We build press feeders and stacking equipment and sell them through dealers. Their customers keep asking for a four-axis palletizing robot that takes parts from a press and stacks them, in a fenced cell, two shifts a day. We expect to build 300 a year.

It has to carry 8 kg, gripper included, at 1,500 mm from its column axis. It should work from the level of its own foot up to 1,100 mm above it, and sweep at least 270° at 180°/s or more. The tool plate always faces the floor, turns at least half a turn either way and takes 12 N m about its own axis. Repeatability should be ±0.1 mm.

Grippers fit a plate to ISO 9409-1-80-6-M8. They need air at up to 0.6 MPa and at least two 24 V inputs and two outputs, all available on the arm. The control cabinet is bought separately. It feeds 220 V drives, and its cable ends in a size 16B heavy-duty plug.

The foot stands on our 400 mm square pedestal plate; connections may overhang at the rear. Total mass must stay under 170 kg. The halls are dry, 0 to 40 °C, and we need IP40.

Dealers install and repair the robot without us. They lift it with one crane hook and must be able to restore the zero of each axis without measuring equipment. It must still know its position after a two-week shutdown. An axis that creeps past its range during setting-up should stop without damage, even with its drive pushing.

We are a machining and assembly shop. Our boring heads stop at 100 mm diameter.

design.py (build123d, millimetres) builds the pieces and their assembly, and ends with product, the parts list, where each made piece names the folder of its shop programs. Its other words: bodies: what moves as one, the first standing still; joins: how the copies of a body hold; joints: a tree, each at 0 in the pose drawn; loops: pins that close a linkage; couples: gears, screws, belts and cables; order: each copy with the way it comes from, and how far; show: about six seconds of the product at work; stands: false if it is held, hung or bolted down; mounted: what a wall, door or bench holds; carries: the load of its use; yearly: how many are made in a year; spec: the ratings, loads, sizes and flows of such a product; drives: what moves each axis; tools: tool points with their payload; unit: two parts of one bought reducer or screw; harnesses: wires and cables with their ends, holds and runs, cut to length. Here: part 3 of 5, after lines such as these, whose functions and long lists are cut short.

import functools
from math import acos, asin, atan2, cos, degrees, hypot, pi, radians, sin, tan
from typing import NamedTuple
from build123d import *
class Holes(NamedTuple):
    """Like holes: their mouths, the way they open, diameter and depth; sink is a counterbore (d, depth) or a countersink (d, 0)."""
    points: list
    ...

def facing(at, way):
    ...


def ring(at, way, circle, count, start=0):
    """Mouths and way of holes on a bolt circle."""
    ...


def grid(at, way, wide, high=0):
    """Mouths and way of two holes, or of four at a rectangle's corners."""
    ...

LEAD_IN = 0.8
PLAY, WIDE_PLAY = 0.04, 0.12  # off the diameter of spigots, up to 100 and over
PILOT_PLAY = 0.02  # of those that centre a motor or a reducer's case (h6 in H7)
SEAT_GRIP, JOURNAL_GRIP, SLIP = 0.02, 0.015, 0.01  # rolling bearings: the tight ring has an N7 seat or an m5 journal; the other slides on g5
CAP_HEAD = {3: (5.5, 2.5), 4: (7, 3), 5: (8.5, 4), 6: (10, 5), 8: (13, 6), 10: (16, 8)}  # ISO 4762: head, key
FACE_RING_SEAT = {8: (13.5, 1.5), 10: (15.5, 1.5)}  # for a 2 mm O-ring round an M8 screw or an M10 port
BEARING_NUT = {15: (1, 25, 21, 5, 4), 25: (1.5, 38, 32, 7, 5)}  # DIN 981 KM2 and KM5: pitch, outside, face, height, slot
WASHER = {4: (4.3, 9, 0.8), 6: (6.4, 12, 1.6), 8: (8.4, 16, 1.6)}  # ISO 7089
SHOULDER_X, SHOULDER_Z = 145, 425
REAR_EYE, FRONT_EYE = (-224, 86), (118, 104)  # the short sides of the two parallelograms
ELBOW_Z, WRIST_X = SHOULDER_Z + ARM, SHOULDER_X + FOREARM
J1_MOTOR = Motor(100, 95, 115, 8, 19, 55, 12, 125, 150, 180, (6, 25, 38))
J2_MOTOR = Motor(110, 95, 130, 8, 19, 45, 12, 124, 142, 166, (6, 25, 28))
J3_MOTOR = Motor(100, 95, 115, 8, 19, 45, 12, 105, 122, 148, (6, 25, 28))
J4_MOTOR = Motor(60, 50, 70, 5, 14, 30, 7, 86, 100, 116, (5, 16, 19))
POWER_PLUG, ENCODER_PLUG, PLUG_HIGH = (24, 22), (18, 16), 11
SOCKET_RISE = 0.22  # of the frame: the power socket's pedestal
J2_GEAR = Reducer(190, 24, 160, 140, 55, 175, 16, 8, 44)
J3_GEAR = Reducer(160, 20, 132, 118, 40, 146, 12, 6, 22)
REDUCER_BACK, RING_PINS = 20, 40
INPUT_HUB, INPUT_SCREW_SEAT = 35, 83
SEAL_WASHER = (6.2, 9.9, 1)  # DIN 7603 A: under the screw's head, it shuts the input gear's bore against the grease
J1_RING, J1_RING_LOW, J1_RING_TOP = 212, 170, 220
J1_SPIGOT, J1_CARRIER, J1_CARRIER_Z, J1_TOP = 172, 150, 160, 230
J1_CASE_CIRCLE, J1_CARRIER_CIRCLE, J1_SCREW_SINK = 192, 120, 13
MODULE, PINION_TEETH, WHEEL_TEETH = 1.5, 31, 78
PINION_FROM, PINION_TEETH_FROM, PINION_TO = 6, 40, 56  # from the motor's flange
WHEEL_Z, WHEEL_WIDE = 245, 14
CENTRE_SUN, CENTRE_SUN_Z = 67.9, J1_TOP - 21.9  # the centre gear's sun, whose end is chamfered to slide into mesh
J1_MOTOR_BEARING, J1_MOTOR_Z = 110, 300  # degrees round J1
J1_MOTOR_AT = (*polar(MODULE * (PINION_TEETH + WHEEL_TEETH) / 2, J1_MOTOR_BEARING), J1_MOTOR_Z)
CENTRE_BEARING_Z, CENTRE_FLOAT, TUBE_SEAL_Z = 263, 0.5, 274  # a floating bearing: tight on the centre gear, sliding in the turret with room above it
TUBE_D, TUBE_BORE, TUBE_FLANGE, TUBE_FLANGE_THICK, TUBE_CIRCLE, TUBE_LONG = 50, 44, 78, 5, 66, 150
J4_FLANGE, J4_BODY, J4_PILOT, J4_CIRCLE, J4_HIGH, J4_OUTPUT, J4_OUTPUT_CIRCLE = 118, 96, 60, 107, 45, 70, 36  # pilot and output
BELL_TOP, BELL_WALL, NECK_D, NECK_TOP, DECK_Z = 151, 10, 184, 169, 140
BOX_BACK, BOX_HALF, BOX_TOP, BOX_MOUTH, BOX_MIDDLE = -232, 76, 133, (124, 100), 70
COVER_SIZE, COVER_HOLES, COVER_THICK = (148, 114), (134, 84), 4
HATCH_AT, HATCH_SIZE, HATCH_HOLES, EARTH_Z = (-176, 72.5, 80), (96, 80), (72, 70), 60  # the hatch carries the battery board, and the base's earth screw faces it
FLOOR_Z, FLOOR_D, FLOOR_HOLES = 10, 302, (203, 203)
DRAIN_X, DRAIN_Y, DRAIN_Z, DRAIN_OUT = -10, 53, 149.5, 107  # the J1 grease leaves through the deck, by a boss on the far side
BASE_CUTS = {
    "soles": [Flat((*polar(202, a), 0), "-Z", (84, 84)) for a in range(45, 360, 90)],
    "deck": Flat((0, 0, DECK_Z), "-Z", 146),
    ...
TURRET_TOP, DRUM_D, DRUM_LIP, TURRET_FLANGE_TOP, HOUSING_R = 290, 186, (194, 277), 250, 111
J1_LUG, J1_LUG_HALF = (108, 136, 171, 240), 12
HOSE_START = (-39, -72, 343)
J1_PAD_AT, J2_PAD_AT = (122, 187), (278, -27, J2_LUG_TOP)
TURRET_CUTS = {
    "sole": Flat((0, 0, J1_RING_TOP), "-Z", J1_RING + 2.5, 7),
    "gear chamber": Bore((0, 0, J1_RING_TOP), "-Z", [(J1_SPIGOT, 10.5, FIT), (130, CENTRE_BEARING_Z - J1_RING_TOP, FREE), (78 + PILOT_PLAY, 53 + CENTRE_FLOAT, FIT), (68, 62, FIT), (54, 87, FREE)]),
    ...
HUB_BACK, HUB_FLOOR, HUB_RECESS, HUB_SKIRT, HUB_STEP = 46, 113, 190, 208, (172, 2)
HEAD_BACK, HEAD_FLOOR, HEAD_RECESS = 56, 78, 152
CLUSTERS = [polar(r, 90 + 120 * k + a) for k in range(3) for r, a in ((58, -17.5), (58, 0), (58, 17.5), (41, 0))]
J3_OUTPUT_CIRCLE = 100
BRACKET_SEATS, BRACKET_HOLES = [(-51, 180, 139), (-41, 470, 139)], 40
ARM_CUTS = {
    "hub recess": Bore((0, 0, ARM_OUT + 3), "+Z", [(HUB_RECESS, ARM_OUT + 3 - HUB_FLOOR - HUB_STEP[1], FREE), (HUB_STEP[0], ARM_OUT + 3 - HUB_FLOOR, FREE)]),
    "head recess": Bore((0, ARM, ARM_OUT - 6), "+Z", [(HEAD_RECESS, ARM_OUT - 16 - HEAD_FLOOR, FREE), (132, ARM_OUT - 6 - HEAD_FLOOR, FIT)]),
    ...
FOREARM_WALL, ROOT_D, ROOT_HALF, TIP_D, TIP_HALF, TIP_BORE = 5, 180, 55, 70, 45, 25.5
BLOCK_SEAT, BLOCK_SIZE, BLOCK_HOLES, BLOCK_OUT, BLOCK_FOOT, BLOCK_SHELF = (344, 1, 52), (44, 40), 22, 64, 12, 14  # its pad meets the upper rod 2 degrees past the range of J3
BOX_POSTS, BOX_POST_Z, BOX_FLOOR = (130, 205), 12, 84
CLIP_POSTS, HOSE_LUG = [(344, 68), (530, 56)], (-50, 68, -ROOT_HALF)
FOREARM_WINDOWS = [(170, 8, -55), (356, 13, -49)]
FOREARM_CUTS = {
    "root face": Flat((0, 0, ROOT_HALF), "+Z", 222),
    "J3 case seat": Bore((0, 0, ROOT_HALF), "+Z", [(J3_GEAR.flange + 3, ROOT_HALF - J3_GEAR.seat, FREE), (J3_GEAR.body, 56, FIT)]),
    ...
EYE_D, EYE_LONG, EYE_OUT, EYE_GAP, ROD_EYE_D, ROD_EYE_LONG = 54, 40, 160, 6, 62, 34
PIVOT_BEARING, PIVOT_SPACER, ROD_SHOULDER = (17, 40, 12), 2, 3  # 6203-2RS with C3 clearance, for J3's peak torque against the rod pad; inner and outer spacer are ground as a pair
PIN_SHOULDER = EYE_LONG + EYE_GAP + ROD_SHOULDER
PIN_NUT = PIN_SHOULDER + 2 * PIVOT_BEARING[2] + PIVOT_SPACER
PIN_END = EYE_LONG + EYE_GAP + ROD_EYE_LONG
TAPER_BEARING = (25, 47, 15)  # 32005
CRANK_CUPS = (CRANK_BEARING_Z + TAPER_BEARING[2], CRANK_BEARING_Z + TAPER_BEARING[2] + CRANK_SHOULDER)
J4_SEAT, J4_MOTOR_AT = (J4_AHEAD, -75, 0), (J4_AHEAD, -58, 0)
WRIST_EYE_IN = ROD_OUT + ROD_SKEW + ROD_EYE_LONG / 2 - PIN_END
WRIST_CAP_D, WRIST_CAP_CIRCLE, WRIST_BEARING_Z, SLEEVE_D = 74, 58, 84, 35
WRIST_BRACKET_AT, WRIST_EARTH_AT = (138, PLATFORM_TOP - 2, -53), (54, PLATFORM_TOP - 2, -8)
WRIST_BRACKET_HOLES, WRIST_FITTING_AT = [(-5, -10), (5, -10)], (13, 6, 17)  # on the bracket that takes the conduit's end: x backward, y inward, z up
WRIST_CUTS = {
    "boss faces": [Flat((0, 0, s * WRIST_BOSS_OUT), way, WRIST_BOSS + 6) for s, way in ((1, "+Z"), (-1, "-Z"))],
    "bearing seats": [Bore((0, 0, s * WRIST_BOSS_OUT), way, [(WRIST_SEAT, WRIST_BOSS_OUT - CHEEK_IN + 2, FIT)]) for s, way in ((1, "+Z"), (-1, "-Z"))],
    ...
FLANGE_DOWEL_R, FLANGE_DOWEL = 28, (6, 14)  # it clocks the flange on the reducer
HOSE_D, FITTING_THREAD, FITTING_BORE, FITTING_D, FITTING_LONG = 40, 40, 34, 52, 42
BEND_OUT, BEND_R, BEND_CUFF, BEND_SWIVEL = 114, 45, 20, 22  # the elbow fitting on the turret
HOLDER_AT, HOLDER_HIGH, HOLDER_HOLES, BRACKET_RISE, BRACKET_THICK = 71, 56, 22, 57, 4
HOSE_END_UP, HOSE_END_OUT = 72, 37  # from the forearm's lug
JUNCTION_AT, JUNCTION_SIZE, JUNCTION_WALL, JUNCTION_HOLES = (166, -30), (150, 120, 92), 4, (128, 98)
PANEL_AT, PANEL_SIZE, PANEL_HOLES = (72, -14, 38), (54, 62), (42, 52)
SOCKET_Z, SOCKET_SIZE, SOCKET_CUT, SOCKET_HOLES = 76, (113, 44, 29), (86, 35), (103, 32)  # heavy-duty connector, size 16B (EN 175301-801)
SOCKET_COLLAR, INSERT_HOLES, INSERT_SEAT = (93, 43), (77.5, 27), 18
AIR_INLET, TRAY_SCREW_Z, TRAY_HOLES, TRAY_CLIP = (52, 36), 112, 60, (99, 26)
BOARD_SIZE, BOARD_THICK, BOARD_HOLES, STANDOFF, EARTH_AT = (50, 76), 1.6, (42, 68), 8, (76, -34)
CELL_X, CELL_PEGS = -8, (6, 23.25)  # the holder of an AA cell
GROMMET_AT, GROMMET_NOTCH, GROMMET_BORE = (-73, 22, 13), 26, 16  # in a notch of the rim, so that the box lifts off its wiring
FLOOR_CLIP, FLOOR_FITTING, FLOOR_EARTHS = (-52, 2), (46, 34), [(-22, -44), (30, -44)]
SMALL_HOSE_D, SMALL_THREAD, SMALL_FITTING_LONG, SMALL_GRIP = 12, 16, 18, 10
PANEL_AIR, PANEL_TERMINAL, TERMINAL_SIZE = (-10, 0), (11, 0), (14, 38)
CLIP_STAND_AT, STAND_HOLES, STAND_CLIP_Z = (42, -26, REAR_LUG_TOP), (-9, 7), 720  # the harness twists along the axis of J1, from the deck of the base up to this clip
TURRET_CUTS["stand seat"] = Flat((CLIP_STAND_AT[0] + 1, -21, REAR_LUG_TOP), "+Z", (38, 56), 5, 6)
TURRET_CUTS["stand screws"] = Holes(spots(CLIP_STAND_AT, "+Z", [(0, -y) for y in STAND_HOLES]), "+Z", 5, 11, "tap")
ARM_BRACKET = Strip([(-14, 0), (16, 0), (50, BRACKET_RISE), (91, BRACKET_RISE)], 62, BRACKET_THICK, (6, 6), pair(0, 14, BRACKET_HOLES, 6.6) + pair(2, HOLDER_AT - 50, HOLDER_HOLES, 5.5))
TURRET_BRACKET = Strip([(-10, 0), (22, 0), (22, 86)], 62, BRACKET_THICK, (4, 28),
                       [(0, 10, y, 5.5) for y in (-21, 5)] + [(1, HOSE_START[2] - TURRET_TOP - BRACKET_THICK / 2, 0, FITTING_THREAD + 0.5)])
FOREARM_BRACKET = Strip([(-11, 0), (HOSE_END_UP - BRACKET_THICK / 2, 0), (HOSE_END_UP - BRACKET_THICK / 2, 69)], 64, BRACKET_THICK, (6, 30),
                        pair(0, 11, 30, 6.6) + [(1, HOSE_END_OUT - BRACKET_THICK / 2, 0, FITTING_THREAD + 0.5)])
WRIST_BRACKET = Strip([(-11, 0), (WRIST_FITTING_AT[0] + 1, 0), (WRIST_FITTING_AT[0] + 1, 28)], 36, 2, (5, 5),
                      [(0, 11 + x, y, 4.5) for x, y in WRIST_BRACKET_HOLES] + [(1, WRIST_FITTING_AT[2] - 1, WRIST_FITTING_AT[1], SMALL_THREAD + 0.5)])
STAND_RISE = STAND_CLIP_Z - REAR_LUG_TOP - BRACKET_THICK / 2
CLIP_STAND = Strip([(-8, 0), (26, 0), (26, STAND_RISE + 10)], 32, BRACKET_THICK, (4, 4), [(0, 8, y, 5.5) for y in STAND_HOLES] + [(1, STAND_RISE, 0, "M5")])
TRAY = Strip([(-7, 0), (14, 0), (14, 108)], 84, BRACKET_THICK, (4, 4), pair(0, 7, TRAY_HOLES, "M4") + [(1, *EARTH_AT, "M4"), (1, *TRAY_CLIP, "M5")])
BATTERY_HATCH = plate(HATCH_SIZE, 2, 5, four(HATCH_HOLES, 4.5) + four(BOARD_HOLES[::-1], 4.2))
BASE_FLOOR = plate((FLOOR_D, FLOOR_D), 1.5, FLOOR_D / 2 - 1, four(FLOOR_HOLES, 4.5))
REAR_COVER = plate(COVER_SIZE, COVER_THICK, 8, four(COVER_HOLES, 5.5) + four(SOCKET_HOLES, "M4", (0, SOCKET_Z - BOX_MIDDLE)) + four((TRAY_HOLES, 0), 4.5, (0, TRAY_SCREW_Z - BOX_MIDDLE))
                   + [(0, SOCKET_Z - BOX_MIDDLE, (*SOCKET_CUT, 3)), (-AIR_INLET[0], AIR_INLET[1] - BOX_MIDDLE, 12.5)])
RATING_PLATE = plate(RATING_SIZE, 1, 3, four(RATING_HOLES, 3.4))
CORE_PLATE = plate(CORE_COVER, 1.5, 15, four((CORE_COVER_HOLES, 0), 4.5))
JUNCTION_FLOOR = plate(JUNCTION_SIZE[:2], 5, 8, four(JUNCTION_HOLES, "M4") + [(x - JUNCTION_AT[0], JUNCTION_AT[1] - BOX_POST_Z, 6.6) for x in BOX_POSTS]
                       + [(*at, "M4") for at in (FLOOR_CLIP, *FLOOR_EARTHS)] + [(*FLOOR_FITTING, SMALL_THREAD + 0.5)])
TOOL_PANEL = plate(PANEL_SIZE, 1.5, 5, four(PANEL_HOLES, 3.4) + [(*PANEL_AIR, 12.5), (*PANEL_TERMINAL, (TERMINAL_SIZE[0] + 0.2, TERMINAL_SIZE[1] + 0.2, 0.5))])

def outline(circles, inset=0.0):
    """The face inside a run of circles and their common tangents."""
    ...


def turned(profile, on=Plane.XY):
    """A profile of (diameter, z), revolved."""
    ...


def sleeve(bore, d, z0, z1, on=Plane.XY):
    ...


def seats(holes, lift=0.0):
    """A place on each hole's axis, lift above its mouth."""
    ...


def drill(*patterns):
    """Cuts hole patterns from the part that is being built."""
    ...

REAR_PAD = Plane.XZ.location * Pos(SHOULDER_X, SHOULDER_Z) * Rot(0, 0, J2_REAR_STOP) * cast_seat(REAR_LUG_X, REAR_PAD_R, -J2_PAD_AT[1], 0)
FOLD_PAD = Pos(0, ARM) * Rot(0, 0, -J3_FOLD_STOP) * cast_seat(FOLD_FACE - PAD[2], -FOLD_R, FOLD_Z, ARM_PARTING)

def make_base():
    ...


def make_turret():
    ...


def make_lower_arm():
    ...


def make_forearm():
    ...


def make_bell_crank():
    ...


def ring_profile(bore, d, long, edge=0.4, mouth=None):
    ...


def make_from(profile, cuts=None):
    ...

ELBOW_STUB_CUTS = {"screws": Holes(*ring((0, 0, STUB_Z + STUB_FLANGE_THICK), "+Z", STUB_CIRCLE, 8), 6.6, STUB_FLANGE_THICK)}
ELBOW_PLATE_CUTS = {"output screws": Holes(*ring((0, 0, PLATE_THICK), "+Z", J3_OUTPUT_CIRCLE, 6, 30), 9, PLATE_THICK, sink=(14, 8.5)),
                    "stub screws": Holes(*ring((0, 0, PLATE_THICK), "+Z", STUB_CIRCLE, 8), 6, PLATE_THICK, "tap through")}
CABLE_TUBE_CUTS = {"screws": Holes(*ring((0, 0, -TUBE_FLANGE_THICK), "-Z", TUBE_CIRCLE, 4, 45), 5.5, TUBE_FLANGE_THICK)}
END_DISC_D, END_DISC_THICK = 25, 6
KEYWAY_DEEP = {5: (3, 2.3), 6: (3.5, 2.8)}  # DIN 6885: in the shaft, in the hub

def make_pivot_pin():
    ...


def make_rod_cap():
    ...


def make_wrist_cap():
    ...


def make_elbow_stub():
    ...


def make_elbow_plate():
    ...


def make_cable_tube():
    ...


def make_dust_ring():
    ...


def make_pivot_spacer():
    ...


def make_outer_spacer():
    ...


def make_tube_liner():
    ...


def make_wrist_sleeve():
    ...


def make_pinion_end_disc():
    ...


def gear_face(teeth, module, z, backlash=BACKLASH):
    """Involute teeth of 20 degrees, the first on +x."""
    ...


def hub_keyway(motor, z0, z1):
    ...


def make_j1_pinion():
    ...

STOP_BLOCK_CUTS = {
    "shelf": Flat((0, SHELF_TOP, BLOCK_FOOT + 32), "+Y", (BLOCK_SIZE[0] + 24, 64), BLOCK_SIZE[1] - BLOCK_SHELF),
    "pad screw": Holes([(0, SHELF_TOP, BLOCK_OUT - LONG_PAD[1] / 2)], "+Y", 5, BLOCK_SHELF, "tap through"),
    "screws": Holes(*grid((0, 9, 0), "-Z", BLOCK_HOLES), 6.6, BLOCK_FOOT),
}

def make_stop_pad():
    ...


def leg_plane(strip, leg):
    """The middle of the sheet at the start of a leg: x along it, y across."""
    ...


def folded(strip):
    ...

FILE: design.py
def make_arm_hose_bracket():
    return folded(ARM_BRACKET)


def make_turret_hose_bracket():
    return folded(TURRET_BRACKET)


def make_forearm_hose_bracket():
    return folded(FOREARM_BRACKET)


def make_wrist_hose_bracket():
    return folded(WRIST_BRACKET)


def make_clip_stand():
    return folded(CLIP_STAND)


def make_cable_tray():
    return folded(TRAY)


def make_battery_hatch():
    return folded(BATTERY_HATCH)


def make_base_floor():
    return folded(BASE_FLOOR)


def make_rear_cover():
    return folded(REAR_COVER)


def make_rating_plate():
    return folded(RATING_PLATE)


def make_core_cover():
    return folded(CORE_PLATE)


def make_junction_floor():
    return folded(JUNCTION_FLOOR)


def make_tool_panel():
    return folded(TOOL_PANEL)


def make_battery_board():
    """Carries the cell that keeps the four encoders' turn counts"""
    with BuildPart() as board:
        with BuildSketch():
            Rectangle(*BOARD_SIZE)
            with GridLocations(*BOARD_HOLES, 2, 2):
                Circle(1.6, mode=Mode.SUBTRACT)
            with Locations([(CELL_X + s * CELL_PEGS[0], s * CELL_PEGS[1]) for s in (-1, 1)]):
                Circle(1.3, mode=Mode.SUBTRACT)
        extrude(amount=BOARD_THICK)
    return board.part


# ---- Bought units
def pilot(d, z0, z1, play=PILOT_PLAY):
    """Profile of a spigot from its shoulder at z0 to its end at z1, with a groove for a 2 mm O-ring and a lead-in."""
    way, root, d = (1 if z1 > z0 else -1), d - 3, d - play
    near, far = z1 - 4.1 * way, z1 - 1.3 * way
    return [(d, z0), (d, near), (root, near), (root, far), (d, far), (d, z1 - 0.5 * way), (d - 1, z1)]


GROOVE = 2.7  # from a spigot's end to its O-ring
MOTOR_PILOT_HIGH = 5


def rotor_profile(motor, gap=0.0):
    """Shaft, magnet core, brake disc and encoder disc, from the flange backward; with a gap, the room that they turn in."""
    core, disc, journal = round(0.5 * motor.frame) + 2 * gap, round(0.62 * motor.frame) + 2 * gap, motor.shaft + 6 + gap / 10
    steps = [(journal, -motor.flange - 8 + gap), (core, 22 - motor.body - gap), (journal, -motor.body + gap), (disc, -motor.body - 5 - gap), (9 + 2 * gap, 14 - motor.length + gap), (core, 12 - motor.length - gap)]
    return [(d, z) for (d, end), start in zip(steps, [PINION_FROM] + [z for _, z in steps]) for z in (start, end)] + [(0, steps[-1][1])]


def motor_holes(motor):
    return Holes(*ring((0, 0, -motor.flange), "-Z", motor.circle, 4, 45), motor.screw * 1.1, motor.flange)


def motor_sockets(motor):
    """The faces of the power socket and of the encoder socket."""
    return [facing((0, -round(motor.frame * (0.5 + SOCKET_RISE)), 30 - motor.body), "-Y"), facing((0, -motor.frame / 2 - 1, 10 - motor.length), "-Y")]


def motor_case(motor):
    frame, screw_room = motor.frame, CAP_HEAD[motor.screw][0] / 2 + 1.5
    corner = motor.circle / 2 * cos(pi / 4) - screw_room
    with BuildPart() as case:
        with BuildSketch():
            RectangleRounded(frame, frame, 0.07 * frame)
        extrude(amount=-motor.flange)
        for wide, start, end in ((frame - 1, motor.flange, motor.body), (frame - 7, motor.body, motor.brake)):  # finned stator, then the brake's housing
            with BuildSketch(Plane.XY.offset(-start)):
                Rectangle(wide, wide)
                with GridLocations(2 * corner + frame, 2 * corner + frame, 2, 2):
                    RectangleRounded(frame, frame, screw_room, mode=Mode.SUBTRACT)
                with PolarLocations(wide / 2, 4), GridLocations(1, 0.36 * corner, 1, 5):
                    Rectangle(0.06 * frame, 0.16 * corner, mode=Mode.SUBTRACT)
            extrude(amount=start - end)
        cap = round(0.74 * frame)
        add(turned([(0, -motor.brake), (cap, -motor.brake), (cap, 3 - motor.length), (cap - 6, -motor.length), (0, -motor.length)]))
        add(turned([(0, 0), *pilot(motor.pilot, 0, MOTOR_PILOT_HIGH), (0, MOTOR_PILOT_HIGH)]))
        for socket, size in zip(motor_sockets(motor), (POWER_PLUG, ENCODER_PLUG)):
            with BuildSketch(socket):
                RectangleRounded(size[0] + 2, size[1] + 2, 3)
            extrude(amount=0.33 * frame + socket.origin.Y)
            with BuildSketch(socket):
                Rectangle(size[0] - 8, size[1] - 8)
            extrude(amount=-5, mode=Mode.SUBTRACT)
        add(turned([(0, PINION_FROM), *rotor_profile(motor, 0.5)]), mode=Mode.SUBTRACT)
        drill(motor_holes(motor))
    return case.part


def key_seat(motor):
    wide, _, middle = motor.key
    return Plane(origin=(motor.shaft / 2 - KEYWAY_DEEP[wide][0], 0, middle), x_dir=(0, 0, 1), z_dir=(1, 0, 0))


def shaft_thread(motor):
    return Holes([(0, 0, motor.reach)], "+Z", 6 if motor.shaft > 14 else 4, 15 if motor.shaft > 14 else 10, "tap")


def motor_rotor(motor):
    d = motor.shaft - 0.02
    with BuildPart() as rotor:
        add(turned([(0, motor.reach), (d - 1, motor.reach), (d, motor.reach - 0.5), (d, PINION_FROM), *rotor_profile(motor)]))
        with BuildSketch(key_seat(motor)):
            SlotOverall(motor.key[1], motor.key[0])
        extrude(amount=motor.key[0], mode=Mode.SUBTRACT)
        drill(shaft_thread(motor))
    return rotor.part

def make_motor_plug(size):
    with BuildPart() as plug:
        with BuildSketch():
            RectangleRounded(*size, 3)
        extrude(amount=PLUG_HIGH)
        chamfer(plug.faces().sort_by(Axis.Z)[-1].edges(), 1.5)
        with BuildSketch():
            Rectangle(size[0] - 8 + PLAY, size[1] - 8 + PLAY)  # tight in its socket
        extrude(amount=-5)
    return plug.part


def cycloid_stage(d, z0, z1, gap=0.0):
    """Profile between a carrier of diameter d and its case: a main bearing at each end, the two discs between."""
    bearing, middle = (z1 - z0) / 5, (z0 + z1) / 2
    discs = [(d + 10, z0 + bearing + 3), (d + 10, z1 - bearing - 3)] if gap else [(d + 4.8, z0 + bearing + 3), (d + 4.8, middle - 0.5), (d - 20, middle - 0.5), (d - 20, middle + 0.5), (d + 4.8, middle + 0.5), (d + 4.8, z1 - bearing - 3)]
    return [(d + gap, z0), (d + 8 + gap, z0 + bearing / 2), (d + gap, z0 + bearing), (d + gap, z0 + bearing + 3), *discs,
            (d + gap, z1 - bearing - 3), (d + gap, z1 - bearing), (d + 8 + gap, z1 - bearing / 2), (d + gap, z1)]


def ring_pins(d, z0, z1):
    pin = sleeve(0, 5, z0 + (z1 - z0) / 5 + 3, z1 - (z1 - z0) / 5 - 3)
    return [place * pin for place in PolarLocations(d / 2 + 5, RING_PINS)]


def case_holes(gear):
    return Holes(*ring((0, 0, gear.thick), "+Z", gear.circle, gear.count), gear.screw * 1.1, gear.thick)


def reducer_case(gear):
    z0, z1, front = 3 - REDUCER_BACK, gear.face - 12, gear.face - 8
    with BuildPart() as case:
        add(turned([(gear.carrier + 0.1, front), (gear.body, front), (gear.body, gear.thick), (gear.flange, gear.thick), (gear.flange, 0), *pilot(gear.body, 0, -8), (gear.body - 1, -REDUCER_BACK),
                    (gear.carrier + 0.1, -REDUCER_BACK), *cycloid_stage(gear.carrier - 8, z0, z1, 0.1)]))
        add(ring_pins(gear.carrier - 8, z0, z1))
        drill(case_holes(gear))
    return case.part


J2_OUTPUT = Holes([(*p, J2_GEAR.face) for p in CLUSTERS], "+Z", 8, 17, "tap")
J3_OUTPUT = Holes(*ring((0, 0, J3_GEAR.face), "+Z", J3_OUTPUT_CIRCLE, 6, 30), 8, 16, "tap")
SUN_TEETH, SUN_WIDE = 12, 10


def reducer_carrier(gear, output):
    """Carrier with its discs and, in pockets of the output face, the three planet gears."""
    z0, z1, planet = 3 - REDUCER_BACK, gear.face - 12, round(0.26 * gear.carrier)
    sun = MODULE * (SUN_TEETH + 2)
    with BuildPart() as carrier:
        add(turned([(sun + 5, gear.face), (sun + 5, 1 - REDUCER_BACK), (gear.carrier - 9, 1 - REDUCER_BACK), *cycloid_stage(gear.carrier - 8, z0, z1), *pilot(gear.carrier, gear.face - 7.5, gear.face, WIDE_PLAY)]))
        with PolarLocations((sun + planet) / 2 + 0.2, 3, 30):
            add(sleeve(0, planet + 3, gear.face - 16, gear.face), mode=Mode.SUBTRACT)
            add(turned([(0, gear.face - 16), (12, gear.face - 16), (12, gear.face - 14), (planet, gear.face - 14), (planet, gear.face - 5), (12, gear.face - 5), (12, gear.face - 3), (0, gear.face - 3)]))
        drill(output)
    return carrier.part


def input_gear(gear, motor, back):
    """The reducer's sun gear on its long hub; z from the motor's flange, which lies back behind the case's seat."""
    end = back + gear.face - 4
    with BuildPart() as shaft:
        add(turned([(0, PINION_FROM + 0.5), (INPUT_HUB, PINION_FROM + 0.5), (INPUT_HUB, motor.reach + 3), (INPUT_HUB - 4, motor.reach + 8), (18, motor.reach + 8), (18, end - SUN_WIDE), (0, end - SUN_WIDE)]))
        extrude(gear_face(SUN_TEETH, MODULE, end - SUN_WIDE), SUN_WIDE, dir=(0, 0, 1))
        add(turned([(0, 0), (motor.shaft, 0), (motor.shaft, motor.reach), (6.6, motor.reach), (6.6, INPUT_SCREW_SEAT), (11, INPUT_SCREW_SEAT), (11, end), (0, end)]), mode=Mode.SUBTRACT)
        add(hub_keyway(motor, 0, motor.reach), mode=Mode.SUBTRACT)
    return shaft.part


J1_CASE_HOLES = Holes([(x, y, J1_RING_LOW) for x, y, _ in TURRET_CUTS["J1 case screws"].points], "-Z", 11, J1_RING_TOP - J1_RING_LOW, sink=(17, J1_SCREW_SINK))
J1_CARRIER_THREADS = Holes(*ring((0, 0, J1_CARRIER_Z), "-Z", J1_CARRIER_CIRCLE, 9), 10, 18, "tap")
J1_STAGE = (J1_CARRIER, J1_RING_LOW + 2, J1_TOP - 3)
TUBE_RING_Z = J1_CARRIER_Z + 8


def make_j1_reducer_case():
    with BuildPart() as case:
        add(turned([(J1_CARRIER + 0.1, J1_TOP), *pilot(J1_SPIGOT, J1_RING_TOP, J1_TOP)[::-1], (J1_RING - 1, J1_RING_TOP), (J1_RING, J1_RING_TOP - 0.5), (J1_RING, J1_RING_LOW + 0.5), (J1_RING - 1, J1_RING_LOW),
                    (J1_CARRIER + 0.1, J1_RING_LOW), *cycloid_stage(*J1_STAGE, 0.1)]))
        add(ring_pins(*J1_STAGE))
        drill(J1_CASE_HOLES)
    return case.part


def make_j1_reducer_carrier():
    groove = [(TUBE_D + 0.2, TUBE_RING_Z + 1.4), (TUBE_D + 3, TUBE_RING_Z + 1.4), (TUBE_D + 3, TUBE_RING_Z - 1.4), (TUBE_D + 0.2, TUBE_RING_Z - 1.4)]
    with BuildPart() as carrier:
        add(turned([(TUBE_D + 0.2, J1_CARRIER_Z), *pilot(J1_CARRIER, J1_RING_LOW, J1_CARRIER_Z, WIDE_PLAY)[::-1], *cycloid_stage(*J1_STAGE),
                    (J1_CARRIER - 1, J1_TOP), (68, J1_TOP), (68, J1_TOP - 22), (TUBE_D + 0.2, J1_TOP - 22), *groove]))
        drill(J1_CARRIER_THREADS, Holes([(DRAIN_X, DRAIN_Y, J1_TOP)], "+Z", 8, J1_TOP - J1_CARRIER_Z))
    return carrier.part


def make_j1_centre_gear():
    """The reducer's double gear."""
    with BuildPart() as gear:
        extrude(gear_face(WHEEL_TEETH, MODULE, WHEEL_Z), WHEEL_WIDE, dir=(0, 0, 1))
        add(turned([(0, CENTRE_SUN_Z), (CENTRE_SUN - 2 * LEAD_IN, CENTRE_SUN_Z), (CENTRE_SUN, CENTRE_SUN_Z + LEAD_IN), (CENTRE_SUN, WHEEL_Z + 1),
                    (65, WHEEL_Z + 1), (65, CENTRE_BEARING_Z), (60 + JOURNAL_GRIP, CENTRE_BEARING_Z),
                    (60 + JOURNAL_GRIP, CENTRE_BEARING_Z + 9), (59, CENTRE_BEARING_Z + 9.5), (0, CENTRE_BEARING_Z + 9.5)]))
        add(sleeve(0, TUBE_D + 3, 0, TURRET_TOP), mode=Mode.SUBTRACT)
    return gear.part


J4_CASE_HOLES = Holes(*ring((0, 0, 10), "+Z", J4_CIRCLE, 12), 5.5, 10)
J4_OUTPUT_THREADS = Holes(*ring((0, 0, J4_HIGH + 3), "+Z", J4_OUTPUT_CIRCLE, 8), 6, 14, "tap through")


def crossed_rollers(gap=0.0):
    return [(J4_OUTPUT + gap, 30), (J4_OUTPUT + 12 + gap, 36), (J4_OUTPUT + gap, 42)]


def make_j4_reducer_case():
    """Circular spline and the outer ring of the crossed-roller bearing; z from the seat toward the tool."""
    with BuildPart() as case:
        add(turned([*pilot(J4_PILOT, 0, -5.5), (51.1, -5.5), (51.1, 14), (62, 14), (62, 28), (J4_OUTPUT + 0.1, 28), *crossed_rollers(0.1), (J4_OUTPUT + 0.1, J4_HIGH - 0.5),
                    (J4_BODY - 1, J4_HIGH - 0.5), (J4_BODY, J4_HIGH - 1), (J4_BODY, 10), (J4_FLANGE - 1, 10), (J4_FLANGE, 9.5), (J4_FLANGE, 0)]))
        drill(J4_CASE_HOLES)
    return case.part


def make_j4_flexspline():
    with BuildPart() as output:
        add(turned([(0, J4_HIGH + 3), (0, 29), (49.1, 29), (49.1, 2), (51, 2), (51, 29), (J4_OUTPUT - 1, 29), *crossed_rollers(), (J4_OUTPUT - PLAY, J4_HIGH), (J4_OUTPUT - PLAY, J4_HIGH + 2.5), (J4_OUTPUT - 1, J4_HIGH + 3)]))
        drill(J4_OUTPUT_THREADS, Holes([(FLANGE_DOWEL_R, 0, J4_HIGH + 3)], "+Z", FLANGE_DOWEL[0] - JOURNAL_GRIP, FLANGE_DOWEL[1] / 2 + 1))
    return output.part


def make_j4_wave_generator():
    """z from the motor's flange."""
    with BuildPart() as cam:
        add(turned([(J4_MOTOR.shaft, PINION_FROM), (26, PINION_FROM), (26, 20), (49, 20), (49, 30.5), (J4_MOTOR.shaft, 30.5)]))
        add(hub_keyway(J4_MOTOR, 0, 31), mode=Mode.SUBTRACT)
    return cam.part


def hexagon(across, z0, z1):
    with BuildPart() as prism:
        with BuildSketch(Plane.XY.offset(z0)):
            RegularPolygon(across / 2, 6, major_radius=False)
        extrude(amount=z1 - z0)
    return prism.part


def socket_screw(head, d, long, key, top, deep):
    with BuildPart() as screw:
        add(turned([(0, top), *head, (d, 0.5 - long), (d - 1, -long), (0, -long)]))
        add(hexagon(key, top - deep, top), mode=Mode.SUBTRACT)
    return screw.part


@functools.cache
def cap_screw(d, long):
    wide, key = CAP_HEAD[d]
    return socket_screw([(wide - 0.2 * d, d), (wide, 0.9 * d), (wide, 0), (d, 0)], d, long, key, d, 0.55 * d)


@functools.cache
def sunk_screw(d, long):
    return socket_screw([(2.24 * d, 0), (d, -0.62 * d)], d, long, {4: 2.5, 5: 3, 6: 4}[d], 0, 0.44 * d)


@functools.cache
def button_screw(d, long):
    return socket_screw([(0.9 * d, 0.55 * d), (1.7 * d, 0.25 * d), (1.9 * d, 0.08 * d), (1.9 * d, 0), (d, 0)], d, long, {3: 2, 4: 2.5, 5: 3}[d], 0.55 * d, 0.35 * d)


def set_screw(d, long):
    """Also the DIN 906 plug"""
    return socket_screw([(d - 1, 0), (d, -0.5)], d, long, d / 2, 0, 0.4 * d)


def dowel(d, long):
    return make_from([(0, 0), (d - 1, 0), (d, 1), (d, long - 1), (d - 1, long), (0, long)])


def washer(d):
    return sleeve(*WASHER[d][:2], 0, WASHER[d][2])


def lock_nut(d, across, high):
    with BuildPart() as nut:
        add(hexagon(across, 0, high))
        add(sleeve(0, d, 0, high), mode=Mode.SUBTRACT)
    return nut.part


def bearing_nut(d):
    """DIN 981: its narrow face, on z = 0, bears on the inner ring."""
    _, outside, face, high, slot = BEARING_NUT[d]
    with BuildPart() as nut:
        add(turned([(d, 0), (face, 0), (outside, (outside - face) / 2 * tan(radians(30))), (outside, high), (d, high)]))
        with BuildSketch(), PolarLocations(outside / 2, 4):
            Rectangle(3.9, slot)
        extrude(amount=high, mode=Mode.SUBTRACT)
    return nut.part


def parallel_key(wide, high, long):
    with BuildPart() as key:
        with BuildSketch():
            SlotOverall(long, wide)
        extrude(amount=high)
        chamfer(key.faces().sort_by(Axis.Z)[0].edges() + key.faces().sort_by(Axis.Z)[-1].edges(), 0.3)
    return key.part


def o_ring(bore):
    with BuildPart() as seal:
        Torus(bore / 2 + 1, 1)
    return seal.part


def shaft_seal(d, outer, wide):
    """DIN 3760 A: the air side on z = 0, the lip as it sits on the shaft."""
    case = [(0.93, 0), (1, 0.1), (1, 0.9), (0.93, 1), (0.76, 1), (0.72, 0.95), (0.72, 0.28)]
    lip = [(0.3, 0.28), (0.25, 0.42), (0.3, 0.56), (0.3, 0.76), (0.36, 0.8), (0.36, 0.88), (0.3, 0.95), (0.23, 0.95), (0, 0.72), (0.2, 0.28), (0.22, 0)]
    return make_from([(d + a * (outer - d), b * wide) for a, b in case] + [(d + a * min(2 * wide, outer - d), b * wide) for a, b in lip])


TAPER_CUP, TAPER_RACE, TAPER_LEAN, TAPER_APEX, TAPER_MIDDLE, TAPER_ROLLERS = 11.5, 16, 14, -65.17, 74.4, 19


def make_taper_bearing_cup():
    small, large = (0.08 + 2 * (z - TAPER_APEX) * tan(radians(TAPER_RACE)) for z in (0, TAPER_CUP))
    return make_from([(small, 0), (TAPER_BEARING[1] - 1, 0), (TAPER_BEARING[1], 0.5), (TAPER_BEARING[1], TAPER_CUP), (large, TAPER_CUP)])


def make_taper_bearing_cone():
    bore, _, wide = TAPER_BEARING
    taper, low, high = tan(radians(TAPER_RACE - TAPER_LEAN)), 2, 12
    small, large = (0.3 + 2 * (z - TAPER_APEX) * tan(radians(2 * TAPER_LEAN - TAPER_RACE)) for z in (low, high))
    with BuildPart() as cone:
        add(turned([(bore, 0), (small + 1.2, 0), (small + 1.2, low), (small, low), (large, high), (large + 3.6, high), (large + 3.6, wide), (bore, wide)]))
        with Locations(*[Rot(0, 0, 360 * k / TAPER_ROLLERS) * Pos(0, 0, TAPER_APEX) * Rot(0, TAPER_LEAN, 0) * Pos(0, 0, TAPER_MIDDLE) for k in range(TAPER_ROLLERS)]):
            Cone((TAPER_MIDDLE - 5) * taper, (TAPER_MIDDLE + 5) * taper, 10)
    return cone.part


class Clip(NamedTuple):
    d: float
    wide: float
    thick: float
    reach: float  # from the cable to the screw
    screw: int


SMALL_CLIP, MIDDLE_CLIP, BOX_CLIP, LARGE_CLIP = Clip(12, 10, 1.2, 13, 4), Clip(13, 10, 1.2, 13, 4), Clip(15, 12, 1.2, 20, 4), Clip(26, 15, 1.2, 26, 5)


def p_clip(clip):
    """P-clip, drawn shut: the screw on the origin, the cable along y at -x."""
    with BuildPart() as band:
        with BuildSketch(Plane.XZ):
            with Locations((-clip.reach, 0)):
                Rectangle(clip.reach + clip.wide / 2, 2 * clip.thick, align=Align.MIN)
            with Locations((-clip.reach, clip.d / 2 + clip.thick)):
                Circle(clip.d / 2 + clip.thick)
                Circle(clip.d / 2, mode=Mode.SUBTRACT)
        extrude(amount=clip.wide / 2, both=True)
        add(sleeve(0, 1.1 * clip.screw, 0, 2 * clip.thick), mode=Mode.SUBTRACT)
    return band.part


def make_hose_holder():
    """Split conduit guide on a round foot; the hose slides through it along x."""
    with BuildPart() as holder:
        add(turned([(0, 0), (38, 0), (38, 9), (32, 9), (32, 14), (0, 14)]))
        with BuildSketch(Plane.YZ):
            add(outline([(-15, 18, 4), (15, 18, 4), (0, HOLDER_HIGH, 31)]))
            with Locations((0, HOLDER_HIGH)):
                RectangleRounded(68, 22, 3)
        extrude(amount=17, both=True)
        add(turned([(0, -17), (HOSE_D + 14, -17), (HOSE_D + 10, -13), (HOSE_D + 10, 13), (HOSE_D + 14, 17), (0, 17)], facing((0, 0, HOLDER_HIGH), "+X")), mode=Mode.SUBTRACT)
        with BuildSketch(Plane.YZ), Locations((-33, HOLDER_HIGH), (33, HOLDER_HIGH)):  # seam of the two halves
            Rectangle(14, 1)
        extrude(amount=17, both=True, mode=Mode.SUBTRACT)
        drill(HOLDER_THREADS, *[Holes([(0, s * 34, HOLDER_HIGH)], way, 9, 4) for s, way in ((1, "+Y"), (-1, "-Y"))])
    return holder.part


HOLDER_THREADS = Holes(*grid((0, 0, 0), "-Z", 0, HOLDER_HOLES), 5, 12, "tap")


def make_hose_fitting():
    with BuildPart() as fitting:
        add(turned([(FITTING_BORE + 3, -11), (FITTING_THREAD, -11), (FITTING_THREAD, 0), (FITTING_D - 6, 0), (FITTING_D - 6, 10), (FITTING_D, 12), (FITTING_D, 26), (FITTING_D - 3, 27), (FITTING_D - 3, FITTING_LONG),
                    (HOSE_D + 1, FITTING_LONG), (HOSE_D + 1, 16), (FITTING_BORE, 16), (FITTING_BORE, -9)]))
        add(hexagon(FITTING_D - 4, 0, 8) - sleeve(0, FITTING_THREAD, 0, 8))
    return fitting.part


BEND_MOUTH = facing((0, BEND_R, BEND_OUT), "+Y")


def make_hose_elbow():
    """The straight fitting's body with a bend and a cuff for the hose; the lock nut sets the way it points."""
    start, wide = BEND_OUT - BEND_R, HOSE_D + 2
    with BuildPart() as elbow:
        with BuildSketch(Plane.XY.offset(start)):
            Circle(wide / 2)
            Circle(FITTING_BORE / 2, mode=Mode.SUBTRACT)
        revolve(axis=Axis((0, BEND_R, start), (-1, 0, 0)), revolution_arc=90)
        add([make_hose_fitting(), sleeve(FITTING_BORE, wide, 16, start)])
        add(turned([(FITTING_BORE, 0), (wide, 0), (wide + 3, 2), (wide + 3, BEND_CUFF), (HOSE_D + 1, BEND_CUFF), (HOSE_D + 1, 3), (FITTING_BORE, 3)], BEND_MOUTH))
    return elbow.part


GLAND_BORE, GLAND_LONG = 19, 14


def make_gland_insert():
    """The slit rubber insert of a hose fitting, which grips the cables"""
    return make_from(ring_profile(GLAND_BORE, FITTING_BORE + 0.2, GLAND_LONG, 1))


def make_small_fitting():
    """Locks into the ribs of the wrist's conduit, at the junction box's floor and on the wrist"""
    bore, cuff = SMALL_HOSE_D - 1.5, SMALL_HOSE_D + 0.5
    with BuildPart() as fitting:
        add(turned([(bore + 2, -10), (SMALL_THREAD, -10), (SMALL_THREAD, 0), (cuff + 6, 0), (cuff + 6, SMALL_FITTING_LONG), (cuff, SMALL_FITTING_LONG), (cuff, 4), (bore, 4), (bore, -9)]))
        add(hexagon(20, 0, 4) - sleeve(0, SMALL_THREAD, 0, 4))
    return fitting.part


INSERT_SIZE, MODULE_SIZE = (84, 34), (14.6, 30)


def make_base_socket():
    """Bulkhead housing of the heavy-duty connector, with four posts for its insert and pins for the plug's levers."""
    long, high, deep = SOCKET_SIZE
    with BuildPart() as socket:
        with BuildSketch():
            RectangleRounded(long, high, 4)
        extrude(amount=5)
        with BuildSketch():
            RectangleRounded(*SOCKET_COLLAR, 5)
        extrude(amount=deep)
        with BuildSketch():
            RectangleRounded(INSERT_SIZE[0] + 1, INSERT_SIZE[1] + 1, 2)
        extrude(amount=deep, mode=Mode.SUBTRACT)
        with BuildSketch(), GridLocations(INSERT_HOLES[0] + 1, INSERT_HOLES[1] + 1, 2, 2):
            RectangleRounded(9, 9, 2)
        extrude(amount=INSERT_SEAT)
        add([sleeve(0, 6, -1, 5, facing((x, s * SOCKET_COLLAR[1] / 2, deep - 12), way)) for x in (-24, 24) for s, way in ((1, "+Y"), (-1, "-Y"))])
        drill(Holes(*grid((0, 0, 5), "+Z", *SOCKET_HOLES), 4.5, 5), INSERT_THREADS)
    return socket.part


INSERT_THREADS = Holes(*grid((0, 0, INSERT_SEAT), "+Z", *INSERT_HOLES), 3, 9, "tap")


def make_contact_insert():
    """Size 16B frame with four crimp modules; its two earth pins stand 3 ahead of the others, so they make first and break last."""
    wide, face = MODULE_SIZE[0], INSERT_SEAT + 3
    with BuildPart() as insert:
        with BuildSketch():
            Rectangle(4 * wide, MODULE_SIZE[1])
        extrude(amount=INSERT_SEAT)
        with BuildSketch(Plane.XY.offset(INSERT_SEAT)):
            RectangleRounded(*INSERT_SIZE, 2)
            with GridLocations(*INSERT_HOLES, 2, 2):
                Circle(1.7, mode=Mode.SUBTRACT)
        extrude(amount=face - INSERT_SEAT)
        with BuildSketch(Plane.XY.offset(face)):
            with Locations([(k * wide - 3, 0) for k in (-1.5, -0.5)]), GridLocations(1, 9, 1, 3):
                Circle(2)
            with Locations([(k * wide + 4, 0) for k in (-1.5, -0.5)]), GridLocations(1, 7, 1, 4):
                Circle(0.8)
            with Locations((0.5 * wide, 0)), GridLocations(6.5, 7, 2, 4):
                Circle(1.25)
            with Locations((1.5 * wide, 0)), GridLocations(3, 3, 4, 9):
                Circle(0.5)
        extrude(amount=7)
        with BuildSketch(Plane.XY.offset(face)), GridLocations(INSERT_HOLES[0] - 6, 1, 2, 1):
            Circle(2)
        extrude(amount=10)
    return insert.part


def make_air_coupling():
    """Push-in bulkhead union; the panel's outer face on z = 0."""
    with BuildPart() as union:
        add([hexagon(15, 0, 5), turned([(0, -14), (12, -14), (12, 14), (9, 14), (9, 16), (12, 16), (12, 18), (0, 18)])])
        add(sleeve(0, 6, -14, 18), mode=Mode.SUBTRACT)
    return union.part


def make_tool_terminal():
    """Nine-way feed-through terminal that latches in the panel, with a keyed socket behind for the harness's plug; the panel's outer face on z = 0."""
    wide, long = TERMINAL_SIZE
    behind = -TOOL_PANEL.thick
    with BuildPart() as terminal:
        with BuildSketch(Plane.XY.offset(-12)):
            RectangleRounded(wide, long, 0.6)
        extrude(amount=12)
        with BuildSketch():
            Rectangle(wide + 3, long + 3)
        extrude(amount=11)
        with BuildSketch(Plane.XZ):
            Polygon((-wide / 2 - 0.5, behind), (-wide / 2 + 0.5, behind - 6), (wide / 2 - 0.5, behind - 6), (wide / 2 + 0.5, behind), align=None)
        extrude(amount=4, both=True)
        with BuildSketch(Plane.XY.offset(11)), GridLocations(1, 3.81, 1, 9):
            Rectangle(5, 2.6)
        extrude(amount=-6, mode=Mode.SUBTRACT)
        with BuildSketch(Plane.XY.offset(-12)):
            Rectangle(wide - 2.6, long - 2.6)
        extrude(amount=6.5, mode=Mode.SUBTRACT)
    return terminal.part


def make_grommet():
    """Slit cable entry: it stands on the floor, and the notch of the box's rim slides into its groove."""
    half = GROMMET_NOTCH / 2
    with BuildPart() as grommet:
        for grow, z0, z1 in ((3, -5.5, -3), (0.1, -3, 0), (3, 0, 2)):
            with BuildSketch(Plane.XY.offset(z0)) as section, Locations((0, grow / 2)):
                Rectangle(2 * (half + grow), 2 * half + grow)
                fillet(section.vertices().group_by(Axis.Y)[-1], 6 + grow)
            extrude(amount=z1 - z0)
        add(sleeve(0, GROMMET_BORE, -6, 3), mode=Mode.SUBTRACT)
    return grommet.part


# ---- Places
SIDE, FLIP = Rot(90, 0, 0), Rot(180, 0, 0)
SHOULDER, ELBOW, WRIST = (Pos(x, 0, z) * SIDE for x, z in ((SHOULDER_X, SHOULDER_Z), (SHOULDER_X, ELBOW_Z), (WRIST_X, ELBOW_Z)))
J2_SEAT, J3_SEAT = SHOULDER * Pos(0, 0, J2_GEAR.seat), ELBOW * Pos(0, 0, J3_GEAR.seat)
J4_UNIT = WRIST * facing(J4_SEAT, "-Y").location
TOOL = J4_UNIT * Pos(0, 0, J4_HIGH)
M1 = facing(J1_MOTOR_AT, "-Z").location * Rot(0, 0, -90)  # its plugs face the rear
M1_ROTOR = M1 * Rot(0, 0, 270 - J1_MOTOR_BEARING)  # a tooth points at the centre gear
M2 = SHOULDER * Pos(0, 0, -J2_GEAR.seat)
M3 = ELBOW * Pos(0, 0, -ROOT_HALF) * Rot(0, 0, 90)
M4 = WRIST * facing(J4_MOTOR_AT, "-Y").location
MOTORS = [(M1, J1_MOTOR), (M2, J2_MOTOR), (M3, J3_MOTOR), (M4, J4_MOTOR)]
POWER_PLUGS, ENCODER_PLUGS = ([place * motor_sockets(motor)[k].location for place, motor in MOTORS] for k in (0, 1))
PIVOTS = [SHOULDER * Pos(*REAR_EYE, EYE_OUT), ELBOW * Pos(*REAR_EYE, EYE_OUT), ELBOW * Pos(*FRONT_EYE, EYE_OUT), WRIST * Pos(*FRONT_EYE, WRIST_EYE_IN) * FLIP]
PIVOT_BEARINGS = [pivot * Pos(0, 0, -z) for pivot in PIVOTS for z in (PIN_SHOULDER + PIVOT_BEARING[2], PIN_NUT)]
ROD_CAPS = [pivot * Pos(0, 0, -PIN_END) * FLIP for pivot in PIVOTS]
CHEEKS = [WRIST, WRIST * FLIP]
TAPER_BEARINGS = [ELBOW * Pos(0, 0, CRANK_CUPS[0]) * FLIP, ELBOW * Pos(0, 0, CRANK_CUPS[1])] + [cheek * Pos(0, 0, WRIST_BEARING_Z) * FLIP for cheek in CHEEKS]
GREASE_PLUGS = (seats(BASE_CUTS["drain"]) + seats(TURRET_CUTS["J1 filler"]) + seats(TURRET_CUTS["J2 filler"]) + [SHOULDER * seats(ARM_CUTS["grease port"])[0]]
                + [ELBOW * seat for seat in seats(FOREARM_CUTS["grease ports"])])
STOP_PADS = [facing((J1_PAD_AT[0], s * J1_LUG_HALF, J1_PAD_AT[1]), way).location for s, way in ((-1, "-Y"), (1, "+Y"))] + [Pos(J2_PAD_AT), REAR_PAD, SHOULDER * FOLD_PAD]
STOP_BLOCK = ELBOW * Pos(BLOCK_SEAT)
ROD_PAD = STOP_BLOCK * seats(STOP_BLOCK_CUTS["pad screw"])[0]
ARM_BRACKETS = [SHOULDER * Pos(seat) * Rot(0, 0, 90) for seat in BRACKET_SEATS]
HOLDERS = [bracket * Pos(HOLDER_AT, 0, BRACKET_RISE + ARM_BRACKET.thick) for bracket in ARM_BRACKETS]
TURRET_FOOT = Pos(HOSE_START[0], HOSE_START[1] + 24, TURRET_TOP) * Rot(0, 0, -90)
FOREARM_FOOT = ELBOW * facing(HOSE_LUG, "-Z").location * Rot(0, 0, -90)
FITTINGS = [facing(HOSE_START, "-Y").location, FOREARM_FOOT * facing((HOSE_END_UP, 0, HOSE_END_OUT), "+X").location]
HOSE_ELBOW = FITTINGS[0] * Rot(0, 0, -BEND_SWIVEL)
HUB_SEATS = Holes([(*p, HUB_FLOOR) for p in CLUSTERS], "+Z", 0, 0)
CORE_COVERS = [SHOULDER * facing(seat.at, "-Z").location * Rot(0, 0, 90) for seat in ARM_CUTS["cover seats"]] + [ELBOW * facing(at, "-Z").location for at in FOREARM_WINDOWS]
JUNCTION = Pos(SHOULDER_X + JUNCTION_AT[0], -JUNCTION_AT[1], ELBOW_Z + BOX_FLOOR + JUNCTION_FLOOR.thick)
PANEL = JUNCTION * facing(PANEL_AT, "+X").location
REAR = Plane(origin=(BOX_BACK, 0, BOX_MIDDLE), x_dir=(0, -1, 0), z_dir=(-1, 0, 0)).location
SOCKET = REAR * Pos(0, SOCKET_Z - BOX_MIDDLE, COVER_THICK)
COUPLINGS = [(REAR * Pos(-AIR_INLET[0], AIR_INLET[1] - BOX_MIDDLE), COVER_THICK), (PANEL * Pos(PANEL_AIR), TOOL_PANEL.thick)]
TRAY_AT = Plane(origin=(BOX_BACK, 0, TRAY_SCREW_Z), x_dir=(0, 0, -1), z_dir=(1, 0, 0)).location
SHELF = TRAY_AT * leg_plane(TRAY, 1).location * Pos(0, 0, -TRAY.thick / 2)
HATCH = facing(HATCH_AT, "+Y").location
BOARD = HATCH * Pos(0, 0, BATTERY_HATCH.thick - STANDOFF) * FLIP * Rot(0, 0, -90)
EARTHS = [SHELF * Pos(EARTH_AT) * FLIP, facing((HATCH_AT[0], -BOX_MOUTH[0] / 2, EARTH_Z), "+Y").location, *seats(TURRET_CUTS["earth screw"]),
          *[JUNCTION * Pos(at) for at in FLOOR_EARTHS], WRIST * seats(WRIST_CUTS["earth screw"])[0]]
GROMMET = JUNCTION * facing(GROMMET_AT, "-X").location * Rot(0, 0, 180)
BOX_CLIP_AT = JUNCTION * Pos(FLOOR_CLIP) * Rot(0, 0, -90)
WRIST_FOOT = WRIST * facing(WRIST_BRACKET_AT, "+Y").location * Rot(0, 0, 180)

SMALL_FITTINGS = [(JUNCTION * Pos(*FLOOR_FITTING, -JUNCTION_FLOOR.thick) * FLIP, JUNCTION_FLOOR.thick), (WRIST_FOOT * facing(WRIST_FITTING_AT, "-X").location, WRIST_BRACKET.thick)]
GLANDS = [fitting * Pos(0, 0, -GLAND_LONG / 2) for fitting in FITTINGS]
STAND = Pos(CLIP_STAND_AT) * Rot(0, 0, 180)
LARGE_CLIPS = [SHELF * Pos(TRAY_CLIP) * Rot(0, 0, 90) * FLIP, STAND * leg_plane(CLIP_STAND, 1).location * Pos(STAND_RISE, 0, -CLIP_STAND.thick / 2) * Rot(0, 0, 90) * FLIP]
MIDDLE_CLIPS = [seats(TURRET_CUTS["clip screw"])[0] * Rot(0, 0, -28)]
SMALL_CLIPS = [ELBOW * seat * Rot(0, 0, 90) for seat in seats(FOREARM_CUTS["clip screws"])]


def screws(screw, holes, lift=0.0, on=(Location(),)):
    """A copy of the screw in each hole, its head lift above the mouth, on each of the places."""
    return [place * seat * screw for place in on for seat in seats(holes, lift)]


def corners(size, z=0.0, way="+Z"):
    return Holes(*grid((0, 0, z), way, *size), 0, 0)


if __name__ == "__main__":
    pivot_pin, rod_cap, dust_ring, pivot_spacer, wrist_cap, wrist_sleeve = make_pivot_pin(), make_rod_cap(), make_dust_ring(), make_pivot_spacer(), make_wrist_cap(), make_wrist_sleeve()
    stop_pad, core_cover, arm_bracket, holder = make_stop_pad(), make_core_cover(), make_arm_hose_bracket(), make_hose_holder()
    cup, cone, outer_spacer, coupling = make_taper_bearing_cup(), make_taper_bearing_cone(), make_outer_spacer(), make_air_coupling()
    assembly = Compound(children=[
        Location() * make_base(),  # Base-1
        Location() * make_j1_reducer_carrier(),  # J1 reducer carrier-1
        Location() * make_j1_reducer_case(),  # J1 reducer case-1
        Rot(0, 0, J1_MOTOR_BEARING + 180 / WHEEL_TEETH) * make_j1_centre_gear(),  # J1 centre gear-1
        Pos(0, 0, J1_CARRIER_Z + GROOVE) * o_ring(J1_CARRIER - 3),  # J1 carrier O-ring-1
        Pos(0, 0, J1_TOP - GROOVE) * o_ring(J1_SPIGOT - 3),  # J1 case O-ring-1
        *screws(cap_screw(10, 35), BASE_CUTS["carrier screws"]),  # J1 carrier screw
        *screws(cap_screw(10, 50), J1_CASE_HOLES, -J1_SCREW_SINK),  # J1 case screw
        Pos(0, 0, CENTRE_BEARING_Z) * sleeve(60, 66.3, 0, 10),  # Centre bearing inner ring-1
        Pos(0, 0, CENTRE_BEARING_Z) * sleeve(66.4, 78, 0, 10),  # Centre bearing outer ring-1
        Pos(0, 0, DECK_Z) * make_cable_tube(),  # Cable tube-1
        *[place * make_tube_liner() for place in (Pos(0, 0, DECK_Z - TUBE_FLANGE_THICK) * FLIP, Pos(0, 0, DECK_Z + TUBE_LONG))],  # Tube liner
        Pos(0, 0, TUBE_RING_Z) * o_ring(TUBE_D - 1),  # Tube O-ring-1
        Pos(0, 0, TUBE_SEAL_Z + 8) * FLIP * shaft_seal(TUBE_D, 68, 8),  # Tube seal-1
        *screws(cap_screw(5, 14), CABLE_TUBE_CUTS["screws"], on=[Pos(0, 0, DECK_Z)]),  # Tube screw
        Pos(DRAIN_X, DRAIN_Y, J1_CARRIER_Z - FACE_RING_SEAT[10][1] / 2) * o_ring(11),  # Drain O-ring-1
        facing((0, 0, FLOOR_Z), "-Z").location * make_base_floor(),  # Base floor-1
        *screws(button_screw(4, 10), BASE_CUTS["floor screws"], BASE_FLOOR.thick),  # Floor screw
        Location() * make_turret(),  # Turret-1
        M1 * motor_case(J1_MOTOR),  # J1 motor-1
        M1_ROTOR * motor_rotor(J1_MOTOR),  # J1 rotor-1
        M1_ROTOR * make_j1_pinion(),  # J1 pinion-1
        M1 * Pos(0, 0, PINION_TO) * make_pinion_end_disc(),  # Pinion end disc-1
        M1 * Pos(0, 0, PINION_TO + END_DISC_THICK) * sunk_screw(6, 16),  # Pinion screw-1
        J2_SEAT * reducer_case(J2_GEAR),  # J2 reducer case-1
        J2_SEAT * reducer_carrier(J2_GEAR, J2_OUTPUT),  # J2 reducer carrier-1
        J2_SEAT * Pos(0, 0, GROOVE - 8) * o_ring(J2_GEAR.body - 3),  # J2 case O-ring-1
        J2_SEAT * Pos(0, 0, J2_GEAR.face - GROOVE) * o_ring(J2_GEAR.carrier - 3),  # J2 carrier O-ring-1
        *screws(cap_screw(8, 40), case_holes(J2_GEAR), on=[J2_SEAT]),  # J2 case screw
        M2 * motor_case(J2_MOTOR),  # J2 motor-1
        M2 * motor_rotor(J2_MOTOR),  # J2 rotor-1
        M2 * input_gear(J2_GEAR, J2_MOTOR, 2 * J2_GEAR.seat),  # J2 input gear-1
        SHOULDER * make_lower_arm(),  # Lower arm-1
        *[seal for k in (2, 3) for seal in screws(o_ring(9), ARM_CUTS[f"J{k} output screws"], -FACE_RING_SEAT[8][1] / 2, [SHOULDER])],  # Screw O-ring
        *screws(washer(8), HUB_SEATS, on=[SHOULDER]),  # J2 output washer
        *screws(cap_screw(8, 30), HUB_SEATS, WASHER[8][2], [SHOULDER]),  # J2 output screw
        J3_SEAT * reducer_case(J3_GEAR),  # J3 reducer case-1
        J3_SEAT * reducer_carrier(J3_GEAR, J3_OUTPUT),  # J3 reducer carrier-1
        J3_SEAT * Pos(0, 0, GROOVE - 8) * o_ring(J3_GEAR.body - 3),  # J3 case O-ring-1
        J3_SEAT * Pos(0, 0, J3_GEAR.face - GROOVE) * o_ring(J3_GEAR.carrier - 3),  # J3 carrier O-ring-1
        *screws(cap_screw(6, 35), case_holes(J3_GEAR), on=[J3_SEAT]),  # J3 case screw
        M3 * motor_case(J3_MOTOR),  # J3 motor-1
        M3 * motor_rotor(J3_MOTOR),  # J3 rotor-1
        M3 * input_gear(J3_GEAR, J3_MOTOR, ROOT_HALF + J3_GEAR.seat),  # J3 input gear-1
        *[place * Pos(0, 0, INPUT_SCREW_SEAT) * sleeve(*SEAL_WASHER[:2], 0, SEAL_WASHER[2]) for place in (M2, M3)],  # Seal washer
        *[place * Pos(0, 0, INPUT_SCREW_SEAT + SEAL_WASHER[2]) * cap_screw(6, 50) for place in (M2, M3)],  # Input gear screw
        *[place * Pos(0, 0, 8) * shaft_seal(INPUT_HUB, 52, 7) for place in (M2, M3)],  # Input seal
        *[place * key_seat(motor).location * parallel_key(6, 6, 25) for place, motor in [(M1_ROTOR, J1_MOTOR), *MOTORS[1:3]]],  # Motor key
        *[place * Pos(0, 0, MOTOR_PILOT_HIGH - GROOVE) * o_ring(motor.pilot - 3) for place, motor in MOTORS[:3]],  # Motor O-ring
        *[screw for place, motor in MOTORS[:3] for screw in screws(cap_screw(8, 25), motor_holes(motor), on=[place])],  # Motor screw
        ELBOW * make_forearm(),  # Forearm-1
        ELBOW * Pos(0, 0, HEAD_FLOOR) * make_elbow_plate(),  # Elbow plate-1
        *screws(cap_screw(8, 35), ELBOW_PLATE_CUTS["output screws"], HEAD_FLOOR - 8.5, [ELBOW]),  # J3 output screw
        ELBOW * make_elbow_stub(),  # Elbow stub-1
        *screws(cap_screw(6, 20), ELBOW_STUB_CUTS["screws"], on=[ELBOW]),  # Stub screw
        ELBOW * make_bell_crank(),  # Bell crank-1
